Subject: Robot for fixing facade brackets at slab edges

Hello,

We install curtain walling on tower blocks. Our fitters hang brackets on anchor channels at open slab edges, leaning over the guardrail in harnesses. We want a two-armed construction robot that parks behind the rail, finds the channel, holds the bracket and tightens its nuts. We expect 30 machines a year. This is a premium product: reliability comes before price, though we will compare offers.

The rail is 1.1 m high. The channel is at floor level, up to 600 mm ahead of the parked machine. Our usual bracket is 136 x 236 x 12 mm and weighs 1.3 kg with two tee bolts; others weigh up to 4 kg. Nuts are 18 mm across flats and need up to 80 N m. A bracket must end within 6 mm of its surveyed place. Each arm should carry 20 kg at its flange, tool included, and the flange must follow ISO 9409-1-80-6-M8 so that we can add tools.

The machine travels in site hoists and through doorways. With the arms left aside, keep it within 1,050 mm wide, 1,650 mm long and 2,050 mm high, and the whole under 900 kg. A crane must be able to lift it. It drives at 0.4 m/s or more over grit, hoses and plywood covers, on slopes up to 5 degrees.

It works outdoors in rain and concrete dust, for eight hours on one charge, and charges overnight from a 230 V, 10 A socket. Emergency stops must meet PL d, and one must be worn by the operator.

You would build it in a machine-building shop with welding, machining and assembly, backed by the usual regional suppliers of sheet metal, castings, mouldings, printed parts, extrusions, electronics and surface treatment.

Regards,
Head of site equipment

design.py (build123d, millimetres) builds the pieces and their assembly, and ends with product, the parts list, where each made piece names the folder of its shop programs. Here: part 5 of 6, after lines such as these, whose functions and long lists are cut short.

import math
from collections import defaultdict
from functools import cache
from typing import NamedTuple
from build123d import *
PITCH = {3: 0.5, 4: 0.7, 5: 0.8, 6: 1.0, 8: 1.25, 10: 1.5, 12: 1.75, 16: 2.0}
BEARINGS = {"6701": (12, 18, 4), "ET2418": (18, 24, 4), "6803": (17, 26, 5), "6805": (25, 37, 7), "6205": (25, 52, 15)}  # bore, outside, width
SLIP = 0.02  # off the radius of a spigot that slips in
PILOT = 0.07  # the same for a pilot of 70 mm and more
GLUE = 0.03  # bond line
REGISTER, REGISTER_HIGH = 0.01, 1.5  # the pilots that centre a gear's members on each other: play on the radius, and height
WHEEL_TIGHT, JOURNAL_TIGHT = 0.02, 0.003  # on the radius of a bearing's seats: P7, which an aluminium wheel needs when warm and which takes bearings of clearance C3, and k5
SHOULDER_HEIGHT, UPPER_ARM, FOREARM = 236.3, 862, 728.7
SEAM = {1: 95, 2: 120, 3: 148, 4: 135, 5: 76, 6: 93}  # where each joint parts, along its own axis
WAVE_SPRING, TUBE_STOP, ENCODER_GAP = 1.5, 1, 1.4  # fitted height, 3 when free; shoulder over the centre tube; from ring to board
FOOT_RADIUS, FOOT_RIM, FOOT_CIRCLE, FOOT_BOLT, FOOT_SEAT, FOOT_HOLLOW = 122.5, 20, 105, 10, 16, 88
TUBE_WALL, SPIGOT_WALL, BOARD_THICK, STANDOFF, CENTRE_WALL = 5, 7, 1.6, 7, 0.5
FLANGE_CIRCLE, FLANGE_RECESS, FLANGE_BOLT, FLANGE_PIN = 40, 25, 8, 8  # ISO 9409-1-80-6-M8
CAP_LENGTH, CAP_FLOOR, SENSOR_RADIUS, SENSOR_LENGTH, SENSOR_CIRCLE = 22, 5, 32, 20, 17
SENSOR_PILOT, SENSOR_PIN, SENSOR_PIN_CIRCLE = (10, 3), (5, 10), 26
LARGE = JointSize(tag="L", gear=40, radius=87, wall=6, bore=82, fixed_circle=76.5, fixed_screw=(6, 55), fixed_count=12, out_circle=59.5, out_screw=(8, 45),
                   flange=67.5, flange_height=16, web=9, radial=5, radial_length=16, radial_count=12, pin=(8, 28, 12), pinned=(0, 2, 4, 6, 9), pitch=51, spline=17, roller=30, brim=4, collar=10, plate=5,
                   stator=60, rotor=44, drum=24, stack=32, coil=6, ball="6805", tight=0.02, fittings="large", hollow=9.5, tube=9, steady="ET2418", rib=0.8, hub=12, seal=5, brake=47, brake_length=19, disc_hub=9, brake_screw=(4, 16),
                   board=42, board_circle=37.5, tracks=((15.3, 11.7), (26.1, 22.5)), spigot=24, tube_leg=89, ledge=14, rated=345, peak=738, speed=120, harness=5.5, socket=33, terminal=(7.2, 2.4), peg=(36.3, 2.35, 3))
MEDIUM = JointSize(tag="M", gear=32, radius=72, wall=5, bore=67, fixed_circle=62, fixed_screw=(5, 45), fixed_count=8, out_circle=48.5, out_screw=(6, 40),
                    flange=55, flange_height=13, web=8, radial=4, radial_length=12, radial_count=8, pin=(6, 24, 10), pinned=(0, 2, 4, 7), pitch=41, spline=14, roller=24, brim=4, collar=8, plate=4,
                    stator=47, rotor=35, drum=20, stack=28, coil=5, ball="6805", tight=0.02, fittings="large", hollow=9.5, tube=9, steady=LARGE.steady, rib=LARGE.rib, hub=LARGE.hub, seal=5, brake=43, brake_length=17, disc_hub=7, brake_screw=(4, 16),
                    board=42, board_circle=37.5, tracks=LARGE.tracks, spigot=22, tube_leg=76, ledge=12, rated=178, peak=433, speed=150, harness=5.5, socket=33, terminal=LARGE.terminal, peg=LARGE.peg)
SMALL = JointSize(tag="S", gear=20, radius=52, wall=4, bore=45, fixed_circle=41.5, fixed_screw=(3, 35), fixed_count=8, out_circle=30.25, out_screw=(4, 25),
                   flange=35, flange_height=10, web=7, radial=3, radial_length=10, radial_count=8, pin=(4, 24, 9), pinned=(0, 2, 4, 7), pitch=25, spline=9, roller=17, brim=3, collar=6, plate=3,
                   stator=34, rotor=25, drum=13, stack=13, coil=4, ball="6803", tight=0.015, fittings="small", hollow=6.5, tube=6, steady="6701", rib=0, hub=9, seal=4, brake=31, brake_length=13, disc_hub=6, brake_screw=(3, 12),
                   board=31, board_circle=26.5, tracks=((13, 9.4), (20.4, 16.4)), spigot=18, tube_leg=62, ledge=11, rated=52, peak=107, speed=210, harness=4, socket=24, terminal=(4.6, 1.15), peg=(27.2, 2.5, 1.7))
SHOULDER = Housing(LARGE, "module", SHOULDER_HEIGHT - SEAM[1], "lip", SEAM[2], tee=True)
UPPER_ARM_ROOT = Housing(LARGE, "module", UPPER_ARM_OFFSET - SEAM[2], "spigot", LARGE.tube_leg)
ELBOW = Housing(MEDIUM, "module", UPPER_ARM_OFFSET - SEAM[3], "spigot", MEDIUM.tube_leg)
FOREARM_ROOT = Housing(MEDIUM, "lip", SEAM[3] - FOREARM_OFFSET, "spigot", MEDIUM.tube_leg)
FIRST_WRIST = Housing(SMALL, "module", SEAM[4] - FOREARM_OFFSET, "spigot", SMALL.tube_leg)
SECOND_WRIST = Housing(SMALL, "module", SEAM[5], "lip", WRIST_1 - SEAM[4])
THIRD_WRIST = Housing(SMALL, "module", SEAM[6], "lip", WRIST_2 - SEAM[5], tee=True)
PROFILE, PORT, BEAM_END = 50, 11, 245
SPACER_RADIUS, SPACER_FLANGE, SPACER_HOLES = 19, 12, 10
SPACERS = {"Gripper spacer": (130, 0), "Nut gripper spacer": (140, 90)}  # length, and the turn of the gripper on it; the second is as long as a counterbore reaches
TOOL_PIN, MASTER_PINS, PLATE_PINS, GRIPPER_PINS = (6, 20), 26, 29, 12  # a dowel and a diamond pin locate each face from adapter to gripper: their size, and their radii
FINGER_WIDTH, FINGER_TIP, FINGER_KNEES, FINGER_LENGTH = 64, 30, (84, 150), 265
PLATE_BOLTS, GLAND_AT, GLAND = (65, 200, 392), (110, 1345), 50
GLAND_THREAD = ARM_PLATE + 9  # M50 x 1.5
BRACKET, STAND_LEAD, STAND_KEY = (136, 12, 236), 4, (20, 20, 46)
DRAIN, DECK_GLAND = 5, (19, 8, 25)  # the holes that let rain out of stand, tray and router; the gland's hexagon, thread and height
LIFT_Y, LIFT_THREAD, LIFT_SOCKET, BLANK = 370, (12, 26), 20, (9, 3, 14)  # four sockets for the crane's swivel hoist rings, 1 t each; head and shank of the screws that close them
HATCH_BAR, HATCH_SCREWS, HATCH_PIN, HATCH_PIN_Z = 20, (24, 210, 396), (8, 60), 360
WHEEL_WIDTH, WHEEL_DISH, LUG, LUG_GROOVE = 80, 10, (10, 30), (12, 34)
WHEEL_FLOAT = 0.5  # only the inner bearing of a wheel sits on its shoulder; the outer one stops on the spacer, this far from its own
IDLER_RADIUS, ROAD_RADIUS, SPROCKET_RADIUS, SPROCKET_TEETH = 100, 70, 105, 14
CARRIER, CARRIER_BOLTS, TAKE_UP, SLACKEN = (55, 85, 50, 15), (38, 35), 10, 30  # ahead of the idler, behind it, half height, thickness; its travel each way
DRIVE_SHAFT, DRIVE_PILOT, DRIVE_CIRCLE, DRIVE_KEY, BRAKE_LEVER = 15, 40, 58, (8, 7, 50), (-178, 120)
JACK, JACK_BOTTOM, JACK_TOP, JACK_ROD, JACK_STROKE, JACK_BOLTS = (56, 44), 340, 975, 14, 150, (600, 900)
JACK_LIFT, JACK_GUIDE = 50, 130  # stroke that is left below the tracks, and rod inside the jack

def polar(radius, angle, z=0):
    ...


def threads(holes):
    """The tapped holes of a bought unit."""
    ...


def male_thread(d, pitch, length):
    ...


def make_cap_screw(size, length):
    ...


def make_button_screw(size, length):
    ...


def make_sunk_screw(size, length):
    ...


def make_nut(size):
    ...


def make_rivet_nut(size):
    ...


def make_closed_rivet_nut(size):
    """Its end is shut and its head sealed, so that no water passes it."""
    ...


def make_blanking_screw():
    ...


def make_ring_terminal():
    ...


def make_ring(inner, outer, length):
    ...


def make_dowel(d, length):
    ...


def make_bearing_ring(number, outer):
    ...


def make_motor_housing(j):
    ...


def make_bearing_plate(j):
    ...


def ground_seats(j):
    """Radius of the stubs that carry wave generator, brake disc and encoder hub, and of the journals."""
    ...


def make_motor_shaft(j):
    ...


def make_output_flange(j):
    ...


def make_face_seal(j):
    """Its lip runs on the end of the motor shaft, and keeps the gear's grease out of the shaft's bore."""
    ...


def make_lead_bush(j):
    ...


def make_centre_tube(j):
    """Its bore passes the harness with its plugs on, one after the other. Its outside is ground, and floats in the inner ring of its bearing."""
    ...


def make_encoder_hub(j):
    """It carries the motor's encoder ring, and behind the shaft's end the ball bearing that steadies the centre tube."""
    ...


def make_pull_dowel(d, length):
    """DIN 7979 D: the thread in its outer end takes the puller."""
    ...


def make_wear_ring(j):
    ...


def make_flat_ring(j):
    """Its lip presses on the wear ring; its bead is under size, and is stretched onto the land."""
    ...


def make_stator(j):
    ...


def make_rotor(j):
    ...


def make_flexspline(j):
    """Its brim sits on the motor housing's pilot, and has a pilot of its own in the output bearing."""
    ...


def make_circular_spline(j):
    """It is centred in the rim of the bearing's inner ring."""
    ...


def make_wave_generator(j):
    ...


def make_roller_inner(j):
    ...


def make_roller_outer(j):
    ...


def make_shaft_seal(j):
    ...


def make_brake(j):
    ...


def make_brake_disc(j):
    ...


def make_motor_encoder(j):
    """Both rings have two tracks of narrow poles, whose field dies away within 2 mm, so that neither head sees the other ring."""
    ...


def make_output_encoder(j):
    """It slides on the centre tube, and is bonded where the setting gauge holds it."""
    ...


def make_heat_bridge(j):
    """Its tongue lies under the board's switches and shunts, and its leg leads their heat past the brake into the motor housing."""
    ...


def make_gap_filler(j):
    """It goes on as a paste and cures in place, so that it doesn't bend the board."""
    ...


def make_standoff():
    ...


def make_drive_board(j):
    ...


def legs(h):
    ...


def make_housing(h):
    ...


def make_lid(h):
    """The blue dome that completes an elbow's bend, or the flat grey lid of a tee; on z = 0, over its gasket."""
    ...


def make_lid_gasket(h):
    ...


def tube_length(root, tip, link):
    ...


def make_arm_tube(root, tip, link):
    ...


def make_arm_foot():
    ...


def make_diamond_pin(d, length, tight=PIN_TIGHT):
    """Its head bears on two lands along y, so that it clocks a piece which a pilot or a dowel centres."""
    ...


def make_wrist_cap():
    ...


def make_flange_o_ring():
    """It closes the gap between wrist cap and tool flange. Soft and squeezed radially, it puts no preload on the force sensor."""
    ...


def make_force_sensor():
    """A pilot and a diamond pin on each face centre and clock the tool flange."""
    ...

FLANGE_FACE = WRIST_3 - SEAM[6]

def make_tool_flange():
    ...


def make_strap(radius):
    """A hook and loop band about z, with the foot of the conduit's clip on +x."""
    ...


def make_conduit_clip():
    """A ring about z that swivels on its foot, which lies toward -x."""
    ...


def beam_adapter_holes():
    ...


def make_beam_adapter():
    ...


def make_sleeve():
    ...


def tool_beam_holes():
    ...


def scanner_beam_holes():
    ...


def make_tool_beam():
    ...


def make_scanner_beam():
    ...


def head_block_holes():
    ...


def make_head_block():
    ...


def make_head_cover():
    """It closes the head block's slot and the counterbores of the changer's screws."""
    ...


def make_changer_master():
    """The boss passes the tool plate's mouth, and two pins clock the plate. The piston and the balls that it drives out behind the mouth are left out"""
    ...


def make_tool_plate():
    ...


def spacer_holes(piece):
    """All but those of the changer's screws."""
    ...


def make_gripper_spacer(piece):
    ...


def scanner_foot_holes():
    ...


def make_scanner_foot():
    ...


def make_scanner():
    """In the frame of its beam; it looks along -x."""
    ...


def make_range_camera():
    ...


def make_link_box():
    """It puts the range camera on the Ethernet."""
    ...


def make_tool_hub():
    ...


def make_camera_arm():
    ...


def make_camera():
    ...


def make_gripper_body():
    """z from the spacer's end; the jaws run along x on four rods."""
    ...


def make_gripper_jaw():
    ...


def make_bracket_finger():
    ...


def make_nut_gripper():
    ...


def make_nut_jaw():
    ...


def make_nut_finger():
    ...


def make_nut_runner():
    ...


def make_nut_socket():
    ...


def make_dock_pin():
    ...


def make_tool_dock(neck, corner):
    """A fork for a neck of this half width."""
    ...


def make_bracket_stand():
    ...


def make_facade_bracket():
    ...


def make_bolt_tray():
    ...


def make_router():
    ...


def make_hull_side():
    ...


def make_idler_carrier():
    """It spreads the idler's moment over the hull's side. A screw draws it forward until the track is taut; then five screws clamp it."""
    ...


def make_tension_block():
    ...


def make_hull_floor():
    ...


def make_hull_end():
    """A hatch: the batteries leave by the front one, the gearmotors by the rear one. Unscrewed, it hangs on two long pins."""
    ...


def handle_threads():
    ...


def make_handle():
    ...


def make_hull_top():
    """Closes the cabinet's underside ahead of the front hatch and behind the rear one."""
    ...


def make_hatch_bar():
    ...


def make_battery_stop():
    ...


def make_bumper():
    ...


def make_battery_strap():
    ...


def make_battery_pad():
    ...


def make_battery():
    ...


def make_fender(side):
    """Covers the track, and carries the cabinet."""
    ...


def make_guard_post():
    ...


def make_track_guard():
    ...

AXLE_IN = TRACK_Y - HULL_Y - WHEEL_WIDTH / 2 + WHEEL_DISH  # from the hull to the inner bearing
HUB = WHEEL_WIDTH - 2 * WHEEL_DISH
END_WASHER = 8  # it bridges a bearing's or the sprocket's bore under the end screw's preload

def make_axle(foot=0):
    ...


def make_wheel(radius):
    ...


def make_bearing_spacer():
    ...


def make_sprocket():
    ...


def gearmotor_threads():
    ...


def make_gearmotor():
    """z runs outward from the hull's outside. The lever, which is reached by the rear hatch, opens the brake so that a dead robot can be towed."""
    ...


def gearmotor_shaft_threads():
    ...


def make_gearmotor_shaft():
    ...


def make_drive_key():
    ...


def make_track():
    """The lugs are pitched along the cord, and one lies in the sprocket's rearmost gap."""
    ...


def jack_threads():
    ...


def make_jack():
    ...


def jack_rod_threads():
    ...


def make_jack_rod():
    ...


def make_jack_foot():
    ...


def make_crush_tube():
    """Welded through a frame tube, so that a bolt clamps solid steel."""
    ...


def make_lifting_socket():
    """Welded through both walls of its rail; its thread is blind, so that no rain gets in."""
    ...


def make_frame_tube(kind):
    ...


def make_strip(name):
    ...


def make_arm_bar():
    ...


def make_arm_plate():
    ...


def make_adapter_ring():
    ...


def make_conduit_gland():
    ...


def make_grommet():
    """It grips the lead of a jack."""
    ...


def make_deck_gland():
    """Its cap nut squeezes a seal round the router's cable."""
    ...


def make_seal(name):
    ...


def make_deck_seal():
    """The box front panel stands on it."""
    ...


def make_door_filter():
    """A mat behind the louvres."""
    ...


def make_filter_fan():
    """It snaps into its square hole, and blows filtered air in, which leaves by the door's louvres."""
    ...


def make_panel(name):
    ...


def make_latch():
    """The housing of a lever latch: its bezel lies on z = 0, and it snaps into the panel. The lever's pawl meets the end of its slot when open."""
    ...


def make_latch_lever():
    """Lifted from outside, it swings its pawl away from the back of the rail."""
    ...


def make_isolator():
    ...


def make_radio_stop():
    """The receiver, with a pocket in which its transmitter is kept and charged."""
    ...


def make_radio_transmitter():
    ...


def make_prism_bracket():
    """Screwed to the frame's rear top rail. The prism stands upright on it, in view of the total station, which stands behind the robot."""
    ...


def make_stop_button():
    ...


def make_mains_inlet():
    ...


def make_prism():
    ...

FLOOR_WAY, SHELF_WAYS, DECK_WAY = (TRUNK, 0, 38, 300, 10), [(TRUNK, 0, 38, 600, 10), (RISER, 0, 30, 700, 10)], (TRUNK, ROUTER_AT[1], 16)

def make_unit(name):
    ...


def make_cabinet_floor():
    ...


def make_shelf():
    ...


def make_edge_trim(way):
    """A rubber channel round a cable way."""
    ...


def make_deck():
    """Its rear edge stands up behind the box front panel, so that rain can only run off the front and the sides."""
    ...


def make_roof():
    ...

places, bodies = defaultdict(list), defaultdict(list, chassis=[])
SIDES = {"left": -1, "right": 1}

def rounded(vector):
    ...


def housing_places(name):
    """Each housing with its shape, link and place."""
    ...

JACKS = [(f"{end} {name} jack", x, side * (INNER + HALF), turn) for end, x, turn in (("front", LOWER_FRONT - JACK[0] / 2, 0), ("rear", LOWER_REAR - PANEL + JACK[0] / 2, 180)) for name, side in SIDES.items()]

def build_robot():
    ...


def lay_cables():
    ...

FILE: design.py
# ================================================================ at work: the left arm takes a bracket and sets it at the slab's edge, while the right arm scans, then hangs its scanner in the dock
REST, DRAWN_IN, SCAN_HIGH, SCAN_LOW = (0,) * 6, (0, 20, -35, 15, 0, 0), (20, -8, 12, -4, -20, 25), (12, -28, 22, 6, -12, -30)
OVER_STAND, AT_STAND, OVER_EDGE, AT_EDGE = (17, 0, -16, 12, 112, 93), (18.9, -2.1, -4, 2.1, 113.9, 93), (17, -52, -210, 168, 9, -10), (11, -66, -200, 172, 9, -4)
# Ahead of the scanner's dock, at the mouth of its fork, over its pins, and down on them
PARKING = [(-47.87, 16.56, 207.95, 45.49, 0, -47.87), (-47.87, 22.55, 202.26, 45.19, 0, -47.87), (-47.87, 25.88, 198.78, 45.34, 0, -47.87), (-49.29, 25.89, 200.36, 43.75, 0, -49.29)]


def arms(left, right, seconds):
    return {"move": {f"{name} axis {k + 1}": angle for name, pose in zip(SIDES, (left, right)) for k, angle in enumerate(pose)}, "seconds": seconds}


def grip(travel):
    return {"move": {"jaw 1": travel, "jaw 2": travel}, "seconds": 0.25}


def work_cycle():
    near = FINGER_TIP - BRACKET[1] / 2 - 3
    parking = [arms(AT_EDGE, pose, 0.15) for pose in PARKING[1:] + PARKING[-2::-1]]
    return [arms(OVER_STAND, SCAN_HIGH, 0.8), arms(AT_STAND, SCAN_HIGH, 0.3), grip(near), arms(OVER_STAND, SCAN_HIGH, 0.3), arms(OVER_EDGE, SCAN_LOW, 1.1), arms(AT_EDGE, SCAN_LOW, 0.3),
            arms(AT_EDGE, PARKING[0], 0.9), *parking, arms(AT_EDGE, SCAN_LOW, 0.9), grip(0), arms(REST, DRAWN_IN, 1.1), {"move": {jack[0]: JACK_STROKE - JACK_LIFT for jack in JACKS}, "seconds": 0.3},
            {"move": {f"{name} track": 180 for name in SIDES}, "seconds": 0.5}]


# ================================================================ sizes that are held closer than the general tolerance
def tolerances():
    """Bearing seats, pilots and dowel holes, and the lengths that leave wave springs, encoders and wheel bearings their room."""
    rows = {}
    fit = lambda at, size, position=0.05: {"at": list(at), "size": size, "position": position, "ra": 0.8}
    level = lambda at: {"at": list(at), "place": 0.08}

    def hold(piece, datums, *features):
        rows[piece] = {"general": "ISO 2768-mK", "datums": [list(p) for p in datums], "features": list(features)}

    for j in (LARGE, MEDIUM, SMALL):
        pilot, journal = (j.register - REGISTER, 0, j.z_brim + 0.5), ground_seats(j)[1]
        hold(f"Motor housing {j.tag}", [(j.bore - 2, 0, j.z_brim), pilot], fit(pilot, "h6", 0.03), fit((j.stator + 2, 0, j.z_plate + j.plate / 2), "H6", 0.03),
             fit((j.seat + GLUE / 2, 0, j.z_floor - j.race / 2), "H7", 0.03), level((j.stator + 1.2, 0, j.z_plate)), level((j.seat - 1, 0, j.z_spring)), level((j.seat + 3, 0, j.z_back)))
        hold(f"Bearing plate {j.tag}", [(j.stator, 0, j.z_plate), (j.stator + 2 + 2 * j.tight, 0, j.z_plate + j.plate / 2)], fit((j.seat + REGISTER, 0, j.z_plate + j.race / 2), "H6", 0.03),
             level((j.seat - 1, 0, j.z_plate + j.race)))
        hold(f"Motor shaft {j.tag}", [(j.journal + 0.7, 0, j.z_plate), (journal, 0, j.z_plate + j.race / 2)], level((j.journal + 0.7, 0, j.z_floor)), level((j.hollow + 0.8, 0, j.z_tail)))
        hold(f"Output flange {j.tag}", [(*polar(j.pitch + 3, 180 / j.radial_count)[:2], 0), (j.pitch + 1 - SLIP, 0, -0.5)], fit((j.pitch + 1 - SLIP, 0, -0.5), "h7"),
             fit((j.flange - PILOT, 0, j.flange_height - 2), "h7"), fit((j.tube + GLUE, 0, j.web - 3), "H8"), level((j.tube - CENTRE_WALL / 2, 0, j.web - TUBE_STOP)))
        hold(f"Centre tube {j.tag}", [(j.tube - CENTRE_WALL / 2, 0, j.web - TUBE_STOP), (j.tube, 0, j.z_hub)], fit((j.tube, 0, j.z_hub), "h6", 0.03), level((j.tube - 0.4, 0, j.z_magnet)))
    for j in (LARGE, SMALL):
        bore, seat = (j.journal - 0.5, 0, j.hub - 2), (BEARINGS[j.steady][1] / 2 + GLUE / 2, 0, 2)
        hold(f"Encoder hub {j.fittings}", [(j.journal + 4, 0, 0), bore], fit(bore, "H6", 0.03), fit(seat, "H7", 0.03))
    for piece, h, _, _ in housing_places("left"):
        j, seats_at = h.size, []
        for kind, length, place in legs(h):
            radius, z, size = {"module": (j.bore, j.z_spline - j.roller / 2, "H7"), "lip": (j.flange, -2, "H7"), "spigot": (j.tube_seat - GLUE, j.spigot / 2, "h7")}[kind]
            seats_at.append(fit(rounded((place * Pos(radius, 0, length + z)).position), size, 0.1))
        face = (j.bore - 2, 0, h.z_length + j.z_shoulder) if h.z_leg == "module" else (j.flange + 3, 0, h.z_length)
        hold(piece, [face, seats_at[0]["at"]], *seats_at)
    for piece, root, tip, link in (("Upper arm tube", LARGE, MEDIUM, UPPER_ARM), ("Forearm tube", MEDIUM, SMALL, FOREARM)):
        ends = (root.tube_seat, 0, root.spigot / 2), (tip.tube_seat, 0, tube_length(root, tip, link) - tip.spigot / 2)
        hold(piece, [(root.land - 2, 0, 0), ends[0]], *(fit(end, "H8", 0.1) for end in ends))
    lip, sensor = (LARGE.flange, 0, SEAM[1] - 2), CAP_LENGTH + SENSOR_LENGTH
    hold("Arm foot", [(FOOT_HOLLOW + 4, 0, 0), lip], fit(lip, "H7"))
    hold("Wrist cap", [(40, 0, CAP_LENGTH), (SMALL.flange, 0, 2)], fit((SMALL.flange, 0, 2), "H7"), fit((SENSOR_PILOT[0], 0, CAP_LENGTH - 2), "H7"))
    hold("Tool flange", [(0, 28, sensor), (SENSOR_PILOT[0], 0, sensor + 2)], fit((SENSOR_PILOT[0], 0, sensor + 2), "H7"), fit((FLANGE_RECESS, 0, FLANGE_FACE - 3), "H7", 0.03))
    pinned = lambda holes, position=0.05: [fit(rounded(Vector(h.at) + Vector(h.way) * 5), "H7", position) for h in holes if h.reamed]
    hold("Beam adapter", [(0, 30, 0), (FLANGE_RECESS - SLIP, 0, -2)], fit((FLANGE_RECESS - SLIP, 0, -2), "h7"), *pinned(beam_adapter_holes()))
    for piece, holes in (("Head block", head_block_holes()), ("Scanner foot", scanner_foot_holes()), *((piece, spacer_holes(piece)) for piece in SPACERS)):
        hold(piece, [(20, 0, 0), pinned(holes)[0]["at"]], *pinned(holes))
    for piece, holes in (("Tool beam", tool_beam_holes()), ("Scanner beam", scanner_beam_holes())):  # reamed in a jig; the diamond pin takes up the wider band
        hold(piece, [(PORT, 0, 0), pinned(holes)[0]["at"]], *pinned(holes, 0.08))
    bore, outside, width = BEARINGS["6205"]
    for piece, radius in (("Idler", IDLER_RADIUS), ("Road wheel", ROAD_RADIUS)):
        hold(piece, [(radius - 30, 0, HUB / 2), (radius, 0, WHEEL_WIDTH / 2 - 10)], *(fit((outside / 2 - WHEEL_TIGHT, 0, side * (HUB - width) / 2), "JS7") for side in (1, -1)),
             *(level((outside / 2 - 1.5, 0, side * (HUB / 2 - width - WHEEL_FLOAT / 2))) for side in (1, -1)))
    hold("Bearing spacer", [(14, 0, width - HUB / 2), (16, 0, 0)], level((14, 0, HUB / 2 - width)))
    for piece, foot in (("Axle", 0), ("Idler axle", CARRIER[3])):
        hold(piece, [(16, 0, foot), (bore / 2, 0, AXLE_IN + HUB / 2)], fit((bore / 2, 0, AXLE_IN + HUB / 2), "h6"))
    hold("Sprocket", [(-30, 0, HUB / 2), (-DRIVE_SHAFT, 0, 0)], fit((-DRIVE_SHAFT, 0, 0), "H7"))
    lips = {"L": ["Arm foot", "Shoulder housing"], "M": ["Forearm root"], "S": ["Second wrist housing", "Third wrist housing", "Wrist cap"]}
    return {**rows, "together": [[f"Output flange {tag}", piece] for tag, pieces in lips.items() for piece in pieces]}


def copies(piece, shape):
    return [place * shape for place in places[piece]]


def made(piece, material, finish):
    return {"folder": piece.lower().replace(" ", "_"), "material": material, "finish": finish}


if __name__ == "__main__":
    order = build_robot()
    lay_cables()
    assembly = Compound(children=[
        *copies("Hull floor", make_hull_floor()),  # Hull floor
        *copies("Hull end", make_hull_end()),  # Hull end
        *copies("Hatch bar", make_hatch_bar()),  # Hatch bar
        *copies("Hatch handle", make_handle()),  # Hatch handle
        *copies("Hull side", make_hull_side()),  # Hull side
        *copies("Tension block", make_tension_block()),  # Tension block
        *copies("Hull top", make_hull_top()),  # Hull top
        *copies("Battery stop", make_battery_stop()),  # Battery stop
        *copies("Bumper", make_bumper()),  # Bumper
        *copies("Fender left", make_fender(-1)),  # Fender left
        *copies("Fender right", make_fender(1)),  # Fender right
        *copies("Guard post", make_guard_post()),  # Guard post
        *copies("Track guard", make_track_guard()),  # Track guard
        *copies("Gearmotor", make_gearmotor()),  # Gearmotor
        *copies("Gearmotor shaft", make_gearmotor_shaft()),  # Gearmotor shaft
        *copies("Drive key", make_drive_key()),  # Drive key
        *copies("Sprocket", make_sprocket()),  # Sprocket
        *copies("Idler", make_wheel(IDLER_RADIUS)),  # Idler
        *copies("Road wheel", make_wheel(ROAD_RADIUS)),  # Road wheel
        *copies("Axle", make_axle()),  # Axle
        *copies("Idler axle", make_axle(CARRIER[3])),  # Idler axle
        *copies("Idler carrier", make_idler_carrier()),  # Idler carrier
        *copies("Bearing spacer", make_bearing_spacer()),  # Bearing spacer
        *copies("Track", make_track()),  # Track
        *copies("Battery", make_battery()),  # Battery
        *copies("Battery pad", make_battery_pad()),  # Battery pad
        *copies("Battery strap", make_battery_strap()),  # Battery strap
        *copies("Jack", make_jack()),  # Jack
        *copies("Jack rod", make_jack_rod()),  # Jack rod
        *copies("Jack foot", make_jack_foot()),  # Jack foot
        *copies("Sill rail", make_frame_tube("Sill rail")),  # Sill rail
        *copies("Long rail", make_frame_tube("Long rail")),  # Long rail
        *copies("Roof rail", make_frame_tube("Roof rail")),  # Roof rail
        *copies("Keeper rail", make_frame_tube("Keeper rail")),  # Keeper rail
        *copies("Cross sill", make_frame_tube("Cross sill")),  # Cross sill
        *copies("Cross rail", make_frame_tube("Cross rail")),  # Cross rail
        *copies("Dock rail", make_frame_tube("Dock rail")),  # Dock rail
        *copies("Rear cross rail", make_frame_tube("Rear cross rail")),  # Rear cross rail
        *copies("Door rail", make_frame_tube("Door rail")),  # Door rail
        *copies("Door stay", make_frame_tube("Door stay")),  # Door stay
        *copies("Jack post", make_frame_tube("Jack post")),  # Jack post
        *copies("Lower post", make_frame_tube("Lower post")),  # Lower post
        *copies("Apron post", make_frame_tube("Apron post")),  # Apron post
        *copies("Upper post", make_frame_tube("Upper post")),  # Upper post
        *copies("Box post", make_frame_tube("Box post")),  # Box post
        *copies("Box front post", make_frame_tube("Box front post")),  # Box front post
        *copies("Rear post", make_frame_tube("Rear post")),  # Rear post
        *copies("Door post", make_frame_tube("Door post")),  # Door post
        *copies("Prism rail", make_frame_tube("Prism rail")),  # Prism rail
        *copies("Crush tube", make_crush_tube()),  # Crush tube
        *copies("Lifting socket", make_lifting_socket()),  # Lifting socket
        *copies("Blanking screw", make_blanking_screw()),  # Blanking screw
        *copies("Overhang strip", make_strip("Overhang strip")),  # Overhang strip
        *copies("Rear jamb", make_strip("Rear jamb")),  # Rear jamb
        *copies("Front jamb", make_strip("Front jamb")),  # Front jamb
        *copies("Arm bar", make_arm_bar()),  # Arm bar
        *copies("Arm plate", make_arm_plate()),  # Arm plate
        *copies("Adapter ring", make_adapter_ring()),  # Adapter ring
        *copies("Conduit gland", make_conduit_gland()),  # Conduit gland
        *copies("Gland nut", make_ring(GLAND / 2, GLAND / 2 + 5, 7)),  # Gland nut
        *copies("Grommet", make_grommet()),  # Grommet
        *copies("Deck gland", make_deck_gland()),  # Deck gland
        *copies("Deck gland nut", make_ring(DECK_WAY[2] / 2, DECK_WAY[2] / 2 + 3, 5)),  # Deck gland nut
        *copies("Upper front side panel", make_panel("Upper front side panel")),  # Upper front side panel
        *copies("Stop button side panel", make_panel("Stop button side panel")),  # Stop button side panel
        *copies("Upper rear side panel", make_panel("Upper rear side panel")),  # Upper rear side panel
        *copies("Lower front side panel", make_panel("Lower front side panel")),  # Lower front side panel
        *copies("Lower rear side panel", make_panel("Lower rear side panel")),  # Lower rear side panel
        *copies("Upper rear panel", make_panel("Upper rear panel")),  # Upper rear panel
        *copies("Lower rear panel", make_panel("Lower rear panel")),  # Lower rear panel
        *copies("Filter fan", make_filter_fan()),  # Filter fan
        *copies("Front door", make_panel("Front door")),  # Front door
        *copies("Door filter", make_door_filter()),  # Door filter
        *copies("Apron", make_panel("Apron")),  # Apron
        *copies("Box front panel", make_panel("Box front panel")),  # Box front panel
        *copies("Deck seal", make_deck_seal()),  # Deck seal
        *copies("Box front seal", make_seal("Box front")),  # Box front seal
        *copies("Lower rear seal", make_seal("Lower rear")),  # Lower rear seal
        *copies("Front door seal", make_seal("Front door")),  # Front door seal
        *copies("Lower rear side seal", make_seal("Lower rear side")),  # Lower rear side seal
        *copies("Lower front side seal", make_seal("Lower front side")),  # Lower front side seal
        *copies("Upper rear side seal", make_seal("Upper rear side")),  # Upper rear side seal
        *copies("Upper front side seal", make_seal("Upper front side")),  # Upper front side seal
        *copies("Latch", make_latch()),  # Latch
        *copies("Latch lever", make_latch_lever()),  # Latch lever
        *copies("Stop button", make_stop_button()),  # Stop button
        *copies("Stop button nut", make_ring(11, 15, 6)),  # Stop button nut
        *copies("Radio stop receiver", make_radio_stop()),  # Radio stop receiver
        *copies("Radio stop transmitter", make_radio_transmitter()),  # Radio stop transmitter
        *copies("Prism", make_prism()),  # Prism
        *copies("Prism bracket", make_prism_bracket()),  # Prism bracket
        *copies("Cabinet floor", make_cabinet_floor()),  # Cabinet floor
        *copies("Shelf", make_shelf()),  # Shelf
        *copies("Deck", make_deck()),  # Deck
        *copies("Roof", make_roof()),  # Roof
        *copies("Control box", make_unit("Control box")),  # Control box
        *copies("Compressor", make_unit("Compressor")),  # Compressor
        *copies("Air tank", make_unit("Air tank")),  # Air tank
        *copies("Computer", make_unit("Computer")),  # Computer
        *copies("Charger", make_unit("Charger")),  # Charger
        *copies("Converter", make_unit("Converter")),  # Converter
        *copies("Fuse box", make_unit("Fuse box")),  # Fuse box
        *copies("Safety relay", make_unit("Safety relay")),  # Safety relay
        *copies("Contactor box", make_unit("Contactor box")),  # Contactor box
        *copies("Track driver", make_unit("Track driver")),  # Track driver
        *copies("Valve manifold", make_unit("Valve manifold")),  # Valve manifold
        *copies("Bracket stand", make_bracket_stand()),  # Bracket stand
        *copies("Bolt tray", make_bolt_tray()),  # Bolt tray
        *copies("Router", make_router()),  # Router
        *copies("Facade bracket", make_facade_bracket()),  # Facade bracket
        *copies("Tool dock", make_tool_dock(SPACER_RADIUS, SPACER_RADIUS)),  # Tool dock
        *copies("Scanner dock", make_tool_dock(PROFILE / 2, 2)),  # Scanner dock
        *copies("Dock pin", make_dock_pin()),  # Dock pin
        *copies("Arm foot", make_arm_foot()),  # Arm foot
        *copies("Shoulder housing", make_housing(SHOULDER)),  # Shoulder housing
        *copies("Upper arm root", make_housing(UPPER_ARM_ROOT)),  # Upper arm root
        *copies("Elbow housing", make_housing(ELBOW)),  # Elbow housing
        *copies("Forearm root", make_housing(FOREARM_ROOT)),  # Forearm root
        *copies("First wrist housing", make_housing(FIRST_WRIST)),  # First wrist housing
        *copies("Second wrist housing", make_housing(SECOND_WRIST)),  # Second wrist housing
        *copies("Third wrist housing", make_housing(THIRD_WRIST)),  # Third wrist housing
        *copies("Upper arm tube", make_arm_tube(LARGE, MEDIUM, UPPER_ARM)),  # Upper arm tube
        *copies("Forearm tube", make_arm_tube(MEDIUM, SMALL, FOREARM)),  # Forearm tube
        *copies("Lid L", make_lid(UPPER_ARM_ROOT)),  # Lid L
        *copies("Lid L gasket", make_lid_gasket(UPPER_ARM_ROOT)),  # Lid L gasket
        *copies("Lid M", make_lid(ELBOW)),  # Lid M
        *copies("Lid M gasket", make_lid_gasket(ELBOW)),  # Lid M gasket

        *copies("Lid S", make_lid(FIRST_WRIST)),  # Lid S
        *copies("Lid S gasket", make_lid_gasket(FIRST_WRIST)),  # Lid S gasket
        *copies("Flat lid L", make_lid(SHOULDER)),  # Flat lid L
        *copies("Flat lid L gasket", make_lid_gasket(SHOULDER)),  # Flat lid L gasket
        *copies("Flat lid S", make_lid(THIRD_WRIST)),  # Flat lid S
        *copies("Flat lid S gasket", make_lid_gasket(THIRD_WRIST)),  # Flat lid S gasket
        *copies("Motor housing L", make_motor_housing(LARGE)),  # Motor housing L
        *copies("Bearing plate L", make_bearing_plate(LARGE)),  # Bearing plate L
        *copies("Motor shaft L", make_motor_shaft(LARGE)),  # Motor shaft L
        *copies("Output flange L", make_output_flange(LARGE)),  # Output flange L
        *copies("Centre tube L", make_centre_tube(LARGE)),  # Centre tube L
        *copies("Wear ring L", make_wear_ring(LARGE)),  # Wear ring L
        *copies("Stator L", make_stator(LARGE)),  # Stator L
        *copies("Rotor L", make_rotor(LARGE)),  # Rotor L
        *copies("Flexspline L", make_flexspline(LARGE)),  # Flexspline L
        *copies("Circular spline L", make_circular_spline(LARGE)),  # Circular spline L
        *copies("Wave generator L", make_wave_generator(LARGE)),  # Wave generator L
        *copies("Output bearing outer ring L", make_roller_outer(LARGE)),  # Output bearing outer ring L
        *copies("Output bearing inner ring L", make_roller_inner(LARGE)),  # Output bearing inner ring L
        *copies("Brake L", make_brake(LARGE)),  # Brake L
        *copies("Brake disc L", make_brake_disc(LARGE)),  # Brake disc L
        *copies("Shaft seal L", make_shaft_seal(LARGE)),  # Shaft seal L
        *copies("Motor encoder ring L", make_motor_encoder(LARGE)),  # Motor encoder ring L
        *copies("Output encoder ring L", make_output_encoder(LARGE)),  # Output encoder ring L
        *copies("Flat ring L", make_flat_ring(LARGE)),  # Flat ring L
        *copies("Motor housing M", make_motor_housing(MEDIUM)),  # Motor housing M
        *copies("Bearing plate M", make_bearing_plate(MEDIUM)),  # Bearing plate M
        *copies("Motor shaft M", make_motor_shaft(MEDIUM)),  # Motor shaft M
        *copies("Output flange M", make_output_flange(MEDIUM)),  # Output flange M
        *copies("Centre tube M", make_centre_tube(MEDIUM)),  # Centre tube M
        *copies("Wear ring M", make_wear_ring(MEDIUM)),  # Wear ring M
        *copies("Stator M", make_stator(MEDIUM)),  # Stator M
        *copies("Rotor M", make_rotor(MEDIUM)),  # Rotor M
        *copies("Flexspline M", make_flexspline(MEDIUM)),  # Flexspline M
        *copies("Circular spline M", make_circular_spline(MEDIUM)),  # Circular spline M
        *copies("Wave generator M", make_wave_generator(MEDIUM)),  # Wave generator M
        *copies("Output bearing outer ring M", make_roller_outer(MEDIUM)),  # Output bearing outer ring M
        *copies("Output bearing inner ring M", make_roller_inner(MEDIUM)),  # Output bearing inner ring M
        *copies("Brake M", make_brake(MEDIUM)),  # Brake M
        *copies("Brake disc M", make_brake_disc(MEDIUM)),  # Brake disc M
        *copies("Shaft seal M", make_shaft_seal(MEDIUM)),  # Shaft seal M
        *copies("Motor encoder ring M", make_motor_encoder(MEDIUM)),  # Motor encoder ring M
        *copies("Output encoder ring M", make_output_encoder(MEDIUM)),  # Output encoder ring M
        *copies("Flat ring M", make_flat_ring(MEDIUM)),  # Flat ring M
        *copies("Motor housing S", make_motor_housing(SMALL)),  # Motor housing S
        *copies("Bearing plate S", make_bearing_plate(SMALL)),  # Bearing plate S
        *copies("Motor shaft S", make_motor_shaft(SMALL)),  # Motor shaft S
        *copies("Output flange S", make_output_flange(SMALL)),  # Output flange S
        *copies("Centre tube S", make_centre_tube(SMALL)),  # Centre tube S
        *copies("Wear ring S", make_wear_ring(SMALL)),  # Wear ring S
        *copies("Stator S", make_stator(SMALL)),  # Stator S
        *copies("Rotor S", make_rotor(SMALL)),  # Rotor S
        *copies("Flexspline S", make_flexspline(SMALL)),  # Flexspline S
        *copies("Circular spline S", make_circular_spline(SMALL)),  # Circular spline S
        *copies("Wave generator S", make_wave_generator(SMALL)),  # Wave generator S
        *copies("Output bearing outer ring S", make_roller_outer(SMALL)),  # Output bearing outer ring S
        *copies("Output bearing inner ring S", make_roller_inner(SMALL)),  # Output bearing inner ring S
        *copies("Brake S", make_brake(SMALL)),  # Brake S
        *copies("Brake disc S", make_brake_disc(SMALL)),  # Brake disc S
        *copies("Shaft seal S", make_shaft_seal(SMALL)),  # Shaft seal S
        *copies("Motor encoder ring S", make_motor_encoder(SMALL)),  # Motor encoder ring S
        *copies("Output encoder ring S", make_output_encoder(SMALL)),  # Output encoder ring S
        *copies("Flat ring S", make_flat_ring(SMALL)),  # Flat ring S
        *copies("Heat bridge L", make_heat_bridge(LARGE)),  # Heat bridge L
        *copies("Heat bridge M", make_heat_bridge(MEDIUM)),  # Heat bridge M
        *copies("Gap filler", make_gap_filler(LARGE)),  # Gap filler
        *copies("Drive board 84", make_drive_board(LARGE)),  # Drive board 84
        *copies("Drive board 62", make_drive_board(SMALL)),  # Drive board 62
        *copies("Standoff", make_standoff()),  # Standoff
        *copies("Wave spring 6803", make_ring(BEARINGS["6803"][1] / 2 - 1.9, BEARINGS["6803"][1] / 2 - 0.1, WAVE_SPRING)),  # Wave spring 6803
        *copies("Wave spring 6805", make_ring(BEARINGS["6805"][1] / 2 - 1.9, BEARINGS["6805"][1] / 2 - 0.1, WAVE_SPRING)),  # Wave spring 6805
        *copies("Bearing 6701 outer ring", make_bearing_ring("6701", True)),  # Bearing 6701 outer ring
        *copies("Bearing 6701 inner ring", make_bearing_ring("6701", False)),  # Bearing 6701 inner ring
        *copies("Bearing ET2418 outer ring", make_bearing_ring("ET2418", True)),  # Bearing ET2418 outer ring
        *copies("Bearing ET2418 inner ring", make_bearing_ring("ET2418", False)),  # Bearing ET2418 inner ring
        *copies("Bearing 6803 outer ring", make_bearing_ring("6803", True)),  # Bearing 6803 outer ring
        *copies("Bearing 6803 inner ring", make_bearing_ring("6803", False)),  # Bearing 6803 inner ring
        *copies("Bearing 6805 outer ring", make_bearing_ring("6805", True)),  # Bearing 6805 outer ring
        *copies("Bearing 6805 inner ring", make_bearing_ring("6805", False)),  # Bearing 6805 inner ring
        *copies("Bearing 6205 outer ring", make_bearing_ring("6205", True)),  # Bearing 6205 outer ring
        *copies("Bearing 6205 inner ring", make_bearing_ring("6205", False)),  # Bearing 6205 inner ring
        *copies("Wrist cap", make_wrist_cap()),  # Wrist cap
        *copies("Force sensor", make_force_sensor()),  # Force sensor
        *copies("Flange O-ring", make_flange_o_ring()),  # Flange O-ring
        *copies("Tool flange", make_tool_flange()),  # Tool flange
        *copies("Conduit strap M", make_strap(MEDIUM.land)),  # Conduit strap M
        *copies("Conduit clip", make_conduit_clip()),  # Conduit clip
        *copies("Conduit strap S", make_strap(SMALL.land)),  # Conduit strap S
        *copies("Beam adapter", make_beam_adapter()),  # Beam adapter
        *copies("Sleeve", make_sleeve()),  # Sleeve
        *copies("Tool beam", make_tool_beam()),  # Tool beam
        *copies("Head block", make_head_block()),  # Head block
        *copies("Head cover", make_head_cover()),  # Head cover
        *copies("Tool hub", make_tool_hub()),  # Tool hub
        *copies("Range camera", make_range_camera()),  # Range camera
        *copies("Camera link", make_link_box()),  # Camera link
        *copies("Changer master", make_changer_master()),  # Changer master
        *copies("Tool plate", make_tool_plate()),  # Tool plate
        *copies("Gripper spacer", make_gripper_spacer("Gripper spacer")),  # Gripper spacer
        *copies("Nut gripper spacer", make_gripper_spacer("Nut gripper spacer")),  # Nut gripper spacer
        *copies("Gripper", make_gripper_body()),  # Gripper
        *copies("Gripper jaw", make_gripper_jaw()),  # Gripper jaw
        *copies("Bracket finger", make_bracket_finger()),  # Bracket finger
        *copies("Scanner foot", make_scanner_foot()),  # Scanner foot
        *copies("Scanner beam", make_scanner_beam()),  # Scanner beam
        *copies("Profile scanner", make_scanner()),  # Profile scanner
        *copies("Camera arm", make_camera_arm()),  # Camera arm
        *copies("Camera", make_camera()),  # Camera
        *copies("Nut gripper", make_nut_gripper()),  # Nut gripper
        *copies("Nut gripper jaw", make_nut_jaw()),  # Nut gripper jaw
        *copies("Nut finger", make_nut_finger()),  # Nut finger
        *copies("Nut runner", make_nut_runner()),  # Nut runner
        *copies("Nut socket", make_nut_socket()),  # Nut socket
        *copies("Dowel 6x20", make_dowel(*TOOL_PIN)),  # Dowel 6x20
        *copies("Dowel 8x20", make_dowel(8, 20)),  # Dowel 8x20
        *copies("Dowel 8x60", make_dowel(*HATCH_PIN)),  # Dowel 8x60
        *copies("Diamond pin", make_diamond_pin(*SENSOR_PIN, tight=0)),  # Diamond pin
        *copies("Diamond pin 6x20", make_diamond_pin(*TOOL_PIN)),  # Diamond pin 6x20
        *copies("Diamond pin 8x20", make_diamond_pin(FLANGE_PIN, 20)),  # Diamond pin 8x20
        *copies("Pull dowel 4x24", make_pull_dowel(*SMALL.pin[:2])),  # Pull dowel 4x24
        *copies("Pull dowel 6x24", make_pull_dowel(*MEDIUM.pin[:2])),  # Pull dowel 6x24
        *copies("Pull dowel 8x28", make_pull_dowel(*LARGE.pin[:2])),  # Pull dowel 8x28
        *copies("Washer M16", make_ring(8.5, 15, 3)),  # Washer M16
        *copies("Washer M10", make_ring(5.25, 10, 2)),  # Washer M10
        *copies("Wide washer M12", make_ring(6.5, 18.5, END_WASHER)),  # Wide washer M12
        *copies("Lock nut M5", make_nut(5)),  # Lock nut M5
        *copies("Lock nut M8", make_nut(8)),  # Lock nut M8
        *copies("Lock nut M10", make_nut(10)),  # Lock nut M10
        *copies("Rivet nut M5", make_rivet_nut(5)),  # Rivet nut M5
        *copies("Rivet nut M6", make_rivet_nut(6)),  # Rivet nut M6
        *copies("Closed rivet nut M5", make_closed_rivet_nut(5)),  # Closed rivet nut M5
        *copies("Face seal large", make_face_seal(LARGE)),  # Face seal large
        *copies("Encoder hub large", make_encoder_hub(LARGE)),  # Encoder hub large
        *copies("Lead bush large", make_lead_bush(LARGE)),  # Lead bush large
        *copies("Face seal small", make_face_seal(SMALL)),  # Face seal small
        *copies("Encoder hub small", make_encoder_hub(SMALL)),  # Encoder hub small
        *copies("Lead bush small", make_lead_bush(SMALL)),  # Lead bush small
        *copies("Edge trim 300", make_edge_trim(FLOOR_WAY)),  # Edge trim 300
        *copies("Edge trim 600", make_edge_trim(SHELF_WAYS[0])),  # Edge trim 600
        *copies("Edge trim 700", make_edge_trim(SHELF_WAYS[1])),  # Edge trim 700
        *copies("Mains inlet", make_mains_inlet()),  # Mains inlet
        *copies("Battery isolator", make_isolator()),  # Battery isolator
        *copies("Ring nut M32", make_ring(16, 21, 6)),  # Ring nut M32
        *copies("Earth stud", make_dowel(5, 12)),  # Earth stud
        *copies("Earth terminal", make_ring_terminal()),  # Earth terminal
        *copies("Nut M16", make_nut(16)),  # Nut M16
        *copies("Button screw M3x8, thread lock", make_button_screw(3, 8)),  # Button screw M3x8, thread lock
        *copies("Button screw M4x10, thread lock", make_button_screw(4, 10)),  # Button screw M4x10, thread lock
        *copies("Button screw M5x16, thread lock", make_button_screw(5, 16)),  # Button screw M5x16, thread lock
        *copies("Cap screw M3x6, thread lock", make_cap_screw(3, 6)),  # Cap screw M3x6, thread lock
        *copies("Cap screw M3x12, thread lock", make_cap_screw(3, 12)),  # Cap screw M3x12, thread lock
        *copies("Cap screw M3x30, thread lock", make_cap_screw(3, 30)),  # Cap screw M3x30, thread lock
        *copies("Cap screw M3x35, thread lock", make_cap_screw(3, 35)),  # Cap screw M3x35, thread lock
        *copies("Cap screw M4x12, thread lock", make_cap_screw(4, 12)),  # Cap screw M4x12, thread lock
        *copies("Cap screw M4x16, thread lock", make_cap_screw(4, 16)),  # Cap screw M4x16, thread lock
        *copies("Cap screw M4x25, thread lock", make_cap_screw(4, 25)),  # Cap screw M4x25, thread lock
        *copies("Cap screw M5x12, thread lock", make_cap_screw(5, 12)),  # Cap screw M5x12, thread lock
        *copies("Cap screw M5x16, thread lock", make_cap_screw(5, 16)),  # Cap screw M5x16, thread lock
        *copies("Cap screw M5x20, nylon patch", make_cap_screw(5, 20)),  # Cap screw M5x20, nylon patch
        *copies("Cap screw M5x45, thread lock", make_cap_screw(5, 45)),  # Cap screw M5x45, thread lock
        *copies("Cap screw M5x60, thread lock", make_cap_screw(5, 60)),  # Cap screw M5x60, thread lock
        *copies("Cap screw M6x10, thread lock", make_cap_screw(6, 10)),  # Cap screw M6x10, thread lock
        *copies("Cap screw M6x16, thread lock", make_cap_screw(6, 16)),  # Cap screw M6x16, thread lock
        *copies("Cap screw M6x20, thread lock", make_cap_screw(6, 20)),  # Cap screw M6x20, thread lock
        *copies("Cap screw M6x25, thread lock", make_cap_screw(6, 25)),  # Cap screw M6x25, thread lock
        *copies("Cap screw M6x30, thread lock", make_cap_screw(6, 30)),  # Cap screw M6x30, thread lock
        *copies("Cap screw M6x40, thread lock", make_cap_screw(6, 40)),  # Cap screw M6x40, thread lock
        *copies("Cap screw M6x55, thread lock", make_cap_screw(6, 55)),  # Cap screw M6x55, thread lock
        *copies("Cap screw M6x90, thread lock", make_cap_screw(6, 90)),  # Cap screw M6x90, thread lock
        *copies("Cap screw M8x20", make_cap_screw(8, 20)),  # Cap screw M8x20
        *copies("Cap screw M8x20, thread lock", make_cap_screw(8, 20)),  # Cap screw M8x20, thread lock
        *copies("Cap screw M8x25, thread lock", make_cap_screw(8, 25)),  # Cap screw M8x25, thread lock
        *copies("Cap screw M8x30, thread lock", make_cap_screw(8, 30)),  # Cap screw M8x30, thread lock
        *copies("Cap screw M8x45, thread lock", make_cap_screw(8, 45)),  # Cap screw M8x45, thread lock
        *copies("Cap screw M8x60, thread lock", make_cap_screw(8, 60)),  # Cap screw M8x60, thread lock
        *copies("Cap screw M10x25, thread lock", make_cap_screw(10, 25)),  # Cap screw M10x25, thread lock
        *copies("Cap screw M10x30, thread lock", make_cap_screw(10, 30)),  # Cap screw M10x30, thread lock
        *copies("Cap screw M10x35, thread lock", make_cap_screw(10, 35)),  # Cap screw M10x35, thread lock
        *copies("Cap screw M10x55, thread lock", make_cap_screw(10, 55)),  # Cap screw M10x55, thread lock
        *copies("Cap screw M10x60", make_cap_screw(10, 60)),  # Cap screw M10x60
        *copies("Cap screw M12x30, thread lock", make_cap_screw(12, 30)),  # Cap screw M12x30, thread lock
        *copies("Cap screw M16x35, thread lock", make_cap_screw(16, 35)),  # Cap screw M16x35, thread lock
        *copies("Cap screw M16x50, thread lock", make_cap_screw(16, 50)),  # Cap screw M16x50, thread lock
        *copies("Sunk screw M3x10, thread lock", make_sunk_screw(3, 10)),  # Sunk screw M3x10, thread lock
        *copies("Sunk screw M4x10, thread lock", make_sunk_screw(4, 10)),  # Sunk screw M4x10, thread lock
        *copies("Sunk screw M4x12, thread lock", make_sunk_screw(4, 12)),  # Sunk screw M4x12, thread lock
        *copies("Sunk screw M5x12, thread lock", make_sunk_screw(5, 12)),  # Sunk screw M5x12, thread lock
        *copies("Sunk screw M5x16, thread lock", make_sunk_screw(5, 16)),  # Sunk screw M5x16, thread lock
    ])

    product = {
        "name": "Two-arm slab-edge construction robot",
        "yearly": 30,
        "pieces": {
            "Hull floor": made("Hull floor", "mild steel S235", "#1b2150 paint"),
            "Hull end": made("Hull end", "mild steel S235", "#1b2150 paint"),
            "Hatch bar": made("Hatch bar", "mild steel S235", "#1b2150 paint"),
            "Hatch handle": {"bought": "bow handle, 120 mm centres, tapped M6", "finish": "black plastic", "material": "PA6-GF30", "grams": 50, "threads": threads(handle_threads())},
            "Hull side": made("Hull side", "mild steel S235", "#1b2150 paint"),
            "Tension block": made("Tension block", "mild steel S235", "#1b2150 paint"),
            "Hull top": made("Hull top", "mild steel S235", "#1b2150 paint"),
            "Battery stop": made("Battery stop", "mild steel S235", "#1b2150 paint"),
            "Bumper": made("Bumper", "mild steel S235", "grey paint"),
            "Fender left": made("Fender left", "mild steel S235", "#1b2150 paint"),
            "Fender right": made("Fender right", "mild steel S235", "#1b2150 paint"),
            "Guard post": made("Guard post", "mild steel S235", "#b9bab5 paint"),
            "Track guard": made("Track guard", "mild steel S235", "#3450a8 paint"),
            "Gearmotor": {"bought": "geared servo motor 48 V 750 W, 3000 rpm, ratio 64, with encoder, and 5 N m brake with a latching hand release", "finish": "black paint", "material": "steel", "grams": 11000, "threads": threads(gearmotor_threads())},
            "Gearmotor shaft": {"bought": "geared servo motor 48 V 750 W, 3000 rpm, ratio 64, with encoder, and 5 N m brake with a latching hand release", "finish": "steel", "material": "steel", "grams": 1200, "threads": threads(gearmotor_shaft_threads())},
            "Drive key": {"bought": "parallel key DIN 6885 B 8 x 7 x 50", "finish": "steel", "material": "steel", "grams": 22},
            "Sprocket": made("Sprocket", "aluminium 6061-T6", "#1d1d20 anodised aluminium"),
            "Idler": made("Idler", "aluminium 6061-T6", "#1d1d20 anodised aluminium"),
            "Road wheel": made("Road wheel", "aluminium 6061-T6", "#1d1d20 anodised aluminium"),
            "Axle": made("Axle", "steel C45", "zinc steel"),
            "Idler axle": made("Idler axle", "steel C45", "zinc steel"),
            "Idler carrier": made("Idler carrier", "mild steel S235", "zinc steel"),
            "Bearing spacer": made("Bearing spacer", "free-cutting steel 11SMnPb30", "zinc steel"),
            "Track": {"bought": "endless rubber track belt 150 mm wide, 45 drive lugs at 50 mm pitch on a steel cord that lies 6.4 mm deep", "finish": "black rubber", "material": "rubber", "grams": 9000},
            "Battery": {"bought": "LiFePO4 battery 51.2 V 100 Ah with protection, thermistor, fuse and two handles", "finish": "dark grey paint", "material": "steel", "grams": 44000},
            "Battery pad": made("Battery pad", "rubber EPDM", "black rubber"),
            "Battery strap": made("Battery strap", "mild steel S235", "zinc steel"),
            "Jack": {"bought": "levelling jack, ball screw actuator 24 V 120 W with brake, encoder and limit switches, 150 mm stroke, 6 kN", "finish": "#2a2c30 paint", "material": "aluminium", "grams": 5200, "threads": threads(jack_threads())},
            "Jack rod": {"bought": "levelling jack, ball screw actuator 24 V 120 W with brake, encoder and limit switches, 150 mm stroke, 6 kN", "finish": "chrome", "material": "steel", "grams": 1300, "threads": threads(jack_rod_threads())},
            "Jack foot": made("Jack foot", "steel C45", "zinc steel"),
            "Sill rail": made("Sill rail", "mild steel S235", "#2a2c30 paint"),
            "Long rail": made("Long rail", "mild steel S235", "#2a2c30 paint"),
            "Roof rail": made("Roof rail", "mild steel S235", "#2a2c30 paint"),
            "Keeper rail": made("Keeper rail", "mild steel S235", "#2a2c30 paint"),
            "Cross sill": made("Cross sill", "mild steel S235", "#2a2c30 paint"),
            "Cross rail": made("Cross rail", "mild steel S235", "#2a2c30 paint"),
            "Dock rail": made("Dock rail", "mild steel S235", "#2a2c30 paint"),
            "Rear cross rail": made("Rear cross rail", "mild steel S235", "#2a2c30 paint"),
            "Door rail": made("Door rail", "mild steel S235", "#2a2c30 paint"),
            "Door stay": made("Door stay", "mild steel S235", "#2a2c30 paint"),
            "Jack post": made("Jack post", "mild steel S235", "#2a2c30 paint"),
            "Lower post": made("Lower post", "mild steel S235", "#2a2c30 paint"),
            "Apron post": made("Apron post", "mild steel S235", "#2a2c30 paint"),
            "Upper post": made("Upper post", "mild steel S235", "#2a2c30 paint"),
            "Box post": made("Box post", "mild steel S235", "#2a2c30 paint"),
            "Box front post": made("Box front post", "mild steel S235", "#2a2c30 paint"),
            "Rear post": made("Rear post", "mild steel S235", "#2a2c30 paint"),
            "Door post": made("Door post", "mild steel S235", "#2a2c30 paint"),
            "Prism rail": made("Prism rail", "mild steel S235", "#2a2c30 paint"),
            "Crush tube": made("Crush tube", "mild steel S235", "#2a2c30 paint"),
            "Lifting socket": made("Lifting socket", "mild steel S235", "#2a2c30 paint"),
            "Blanking screw": {"bought": "blanking screw M12 x 14, flat head with a sealing lip", "finish": "grey plastic", "material": "PA6", "grams": 2.5, "threads": [male_thread(LIFT_THREAD[0], PITCH[LIFT_THREAD[0]], BLANK[2])]},
            "Overhang strip": made("Overhang strip", "mild steel S235", "#2a2c30 paint"),
            "Rear jamb": made("Rear jamb", "mild steel S235", "#2a2c30 paint"),
            "Front jamb": made("Front jamb", "mild steel S235", "#2a2c30 paint"),
            "Arm bar": made("Arm bar", "mild steel S235", "#2a2c30 paint"),
            "Arm plate": made("Arm plate", "aluminium 6061-T6", "aluminium"),
            "Adapter ring": made("Adapter ring", "aluminium 6061-T6", "aluminium"),
            "Conduit gland": {"bought": "gland M50 x 1.5 for 40 mm conduit", "finish": "black plastic", "material": "PA6", "grams": 30, "threads": [male_thread(GLAND, 1.5, GLAND_THREAD)]},
            "Gland nut": {"bought": "ring nut M50 x 1.5", "finish": "black plastic", "material": "PA6", "grams": 7, "threads": [{**male_thread(GLAND, 1.5, -7), "male": False}]},
            "Grommet": {"bought": "cable grommet EPDM for a 16 mm hole, 5 mm bore", "finish": "black rubber", "material": "rubber", "grams": 2},
            "Deck gland": {"bought": "cable gland M16 x 1.5, IP68, for 4.5 to 10 mm, with a sealing washer", "finish": "black plastic", "material": "PA6", "grams": 7, "threads": [male_thread(DECK_WAY[2], 1.5, DECK_GLAND[1])]},
            "Deck gland nut": {"bought": "ring nut M16 x 1.5", "finish": "black plastic", "material": "PA6", "grams": 1, "threads": [{**male_thread(DECK_WAY[2], 1.5, -5), "male": False}]},
            "Upper front side panel": made("Upper front side panel", "aluminium 5052-H32", "#9a9c9b anodised aluminium"),
            "Stop button side panel": made("Stop button side panel", "aluminium 5052-H32", "#9a9c9b anodised aluminium"),
            "Upper rear side panel": made("Upper rear side panel", "aluminium 5052-H32", "#9a9c9b anodised aluminium"),
            "Lower front side panel": made("Lower front side panel", "aluminium 5052-H32", "#9a9c9b anodised aluminium"),
            "Lower rear side panel": made("Lower rear side panel", "aluminium 5052-H32", "#9a9c9b anodised aluminium"),
            "Upper rear panel": made("Upper rear panel", "aluminium 5052-H32", "#9a9c9b anodised aluminium"),
            "Lower rear panel": made("Lower rear panel", "aluminium 5052-H32", "#9a9c9b anodised aluminium"),
            "Filter fan": {"bought": "filter fan 24 V 5 W, 60 m3/h, IP54, snap-in for a 125 mm square hole", "finish": "grey plastic", "material": "ABS", "grams": 450},
            "Front door": made("Front door", "aluminium 5052-H32", "#d5d9dd anodised aluminium"),
            "Door filter": {"bought": "filter mat G3, 10 mm, cut to size", "finish": "dark grey fabric", "material": "felt", "grams": 25},
            "Apron": made("Apron", "aluminium 5052-H32", "#d5d9dd anodised aluminium"),
            "Box front panel": made("Box front panel", "aluminium 5052-H32", "#d5d9dd anodised aluminium"),
            "Deck seal": {"bought": "closed-cell EPDM foam tape 3 mm, self-adhesive, cut to length", "finish": "black rubber", "material": "foam", "grams": 4},
            "Box front seal": made("Box front seal", "foam", "black rubber"),
            "Lower rear seal": {"bought": "closed-cell EPDM foam tape 3 mm, self-adhesive, cut to length", "finish": "black rubber", "material": "foam", "grams": 16},
            "Front door seal": {"bought": "closed-cell EPDM foam tape 3 mm, self-adhesive, cut to length", "finish": "black rubber", "material": "foam", "grams": 15},
            "Lower rear side seal": {"bought": "closed-cell EPDM foam tape 3 mm, self-adhesive, cut to length", "finish": "black rubber", "material": "foam", "grams": 13},
            "Lower front side seal": {"bought": "closed-cell EPDM foam tape 3 mm, self-adhesive, cut to length", "finish": "black rubber", "material": "foam", "grams": 14},
            "Upper rear side seal": {"bought": "closed-cell EPDM foam tape 3 mm, self-adhesive, cut to length", "finish": "black rubber", "material": "foam", "grams": 16},
            "Upper front side seal": {"bought": "closed-cell EPDM foam tape 3 mm, self-adhesive, cut to length", "finish": "black rubber", "material": "foam", "grams": 20},
            "Latch": {"bought": "flush lever compression latch 35 x 85, snap-in, gasketed, with a trigger catch and an adjustable pawl", "finish": "black plastic", "material": "PA6-GF30", "grams": 40},
            "Latch lever": {"bought": "flush lever compression latch 35 x 85, snap-in, gasketed, with a trigger catch and an adjustable pawl", "finish": "black paint", "material": "zinc", "grams": 80},
            "Stop button": {"bought": "emergency stop button 22 mm, two channels, 24 V", "finish": "red plastic", "material": "PA6", "grams": 60, "threads": [male_thread(22, 1.5, 14)]},
            "Stop button nut": {"bought": "ring nut M22 x 1.5", "finish": "black plastic", "material": "PA6", "grams": 3, "threads": [{**male_thread(22, 1.5, -6), "male": False}]},
            "Radio stop receiver": {"bought": "wireless emergency stop, PL d, two channels, 24 V, IP65: receiver on an M32 stud, and transmitter", "finish": "yellow plastic", "material": "PC", "grams": 400, "threads": [male_thread(32, 1.5, 20)]},
            "Radio stop transmitter": {"bought": "wireless emergency stop, PL d, two channels, 24 V, IP65: receiver on an M32 stud, and transmitter", "finish": "red plastic", "material": "PC", "grams": 220},
            "Prism": {"bought": "360 degree survey prism on a 16 mm stud", "finish": "dark grey plastic", "material": "glass", "grams": 300, "threads": [male_thread(16, 2, 22)]},
            "Prism bracket": made("Prism bracket", "mild steel S235", "black paint"),
            "Cabinet floor": made("Cabinet floor", "mild steel S235", "zinc steel"),
            "Shelf": made("Shelf", "mild steel S235", "zinc steel"),
            "Deck": made("Deck", "aluminium 5052-H32", "#d5d9dd anodised aluminium"),
            "Roof": made("Roof", "aluminium 5052-H32", "#d5d9dd anodised aluminium"),
            "Control box": {"bought": "arm control box, DC supply 48 V 1500 W, output limited to 30 A, with fan and braking resistor", "finish": "grey paint", "material": "steel", "grams": 12000},
            "Compressor": {"bought": "oil-free compressor 24 V 250 W 8 bar with pressure switch", "finish": "black paint", "material": "steel", "grams": 8500},
            "Air tank": {"bought": "air tank 8 l 10 bar with safety valve", "finish": "#3450a8 paint", "material": "steel", "grams": 4500},
            "Computer": {"bought": "industrial computer 24 V 90 W with Ethernet switch and tilt sensor", "finish": "black paint", "material": "steel", "grams": 4500},
            "Charger": {"bought": "battery charger 230 V to 58.4 V 25 A, with fuse", "finish": "aluminium", "material": "steel", "grams": 4200},
            "Converter": {"bought": "DC converter 48 V to 24 V 40 A", "finish": "aluminium", "material": "steel", "grams": 1300},
            "Fuse box": {"bought": "24 V distribution box with eight fuses and two 40 A safety contactors in series", "finish": "grey plastic", "material": "steel", "grams": 900},
            "Safety relay": {"bought": "safety relay 24 V, three two-channel inputs, six outputs, PL d", "finish": "yellow plastic", "material": "steel", "grams": 300},
            "Contactor box": {"bought": "power box with 125 A fuse, two 48 V 200 A contactors in series, and branch fuses", "finish": "grey plastic", "material": "steel", "grams": 2200},
            "Track driver": {"bought": "motor driver 48 V, two channels of 40 A with brake outputs, four 24 V jack channels, and safe torque off", "finish": "black paint", "material": "steel", "grams": 1400},
            "Valve manifold": {"bought": "valve manifold 24 V, six valves, with regulator, safety dump valve, tool supply and Ethernet ports", "finish": "aluminium", "material": "steel", "grams": 2100},
            "Bracket stand": made("Bracket stand", "PA12", "#d2332a paint"),
            "Bolt tray": made("Bolt tray", "PA12", "#1f6fb8 paint"),
            "Router": {"bought": "wireless router 24 V 12 W with four aerials", "finish": "black plastic", "material": "ABS", "grams": 900},
            "Facade bracket": {"bought": "facade bracket with two tee bolts", "finish": "#dccb35 paint", "material": "aluminium", "grams": 1300, "prop": True},
            "Tool dock": made("Tool dock", "mild steel S235", "black paint"),
            "Scanner dock": made("Scanner dock", "mild steel S235", "black paint"),
            "Dock pin": {"bought": "locating pin 5 x 26 with a cone point and a knurled shank, stainless steel", "finish": "stainless steel", "material": "stainless steel", "grams": 4},
            "Arm foot": made("Arm foot", "aluminium 6061-T6", "aluminium"),
            "Shoulder housing": made("Shoulder housing", "aluminium A356", "#77787b paint"),
            "Upper arm root": made("Upper arm root", "aluminium A356", "#77787b paint"),
            "Elbow housing": made("Elbow housing", "aluminium A356", "#77787b paint"),
            "Forearm root": made("Forearm root", "aluminium A356", "#77787b paint"),
            "First wrist housing": made("First wrist housing", "aluminium A356", "#77787b paint"),
            "Second wrist housing": made("Second wrist housing", "aluminium A356", "#77787b paint"),
            "Third wrist housing": made("Third wrist housing", "aluminium A356", "#77787b paint"),
            "Upper arm tube": made("Upper arm tube", "aluminium 6061-T6", "aluminium"),
            "Forearm tube": made("Forearm tube", "aluminium 6061-T6", "aluminium"),
            "Lid L": made("Lid L", "PA12", "#7fb0dc paint"),
            "Lid L gasket": made("Lid L gasket", "foam", "dark grey rubber"),
            "Lid M": made("Lid M", "PA12", "#7fb0dc paint"),
            "Lid M gasket": made("Lid M gasket", "foam", "dark grey rubber"),
            "Lid S": made("Lid S", "PA12", "#7fb0dc paint"),
            "Lid S gasket": made("Lid S gasket", "foam", "dark grey rubber"),
            "Flat lid L": made("Flat lid L", "PA12", "#8d8e90 paint"),
            "Flat lid L gasket": made("Flat lid L gasket", "foam", "dark grey rubber"),
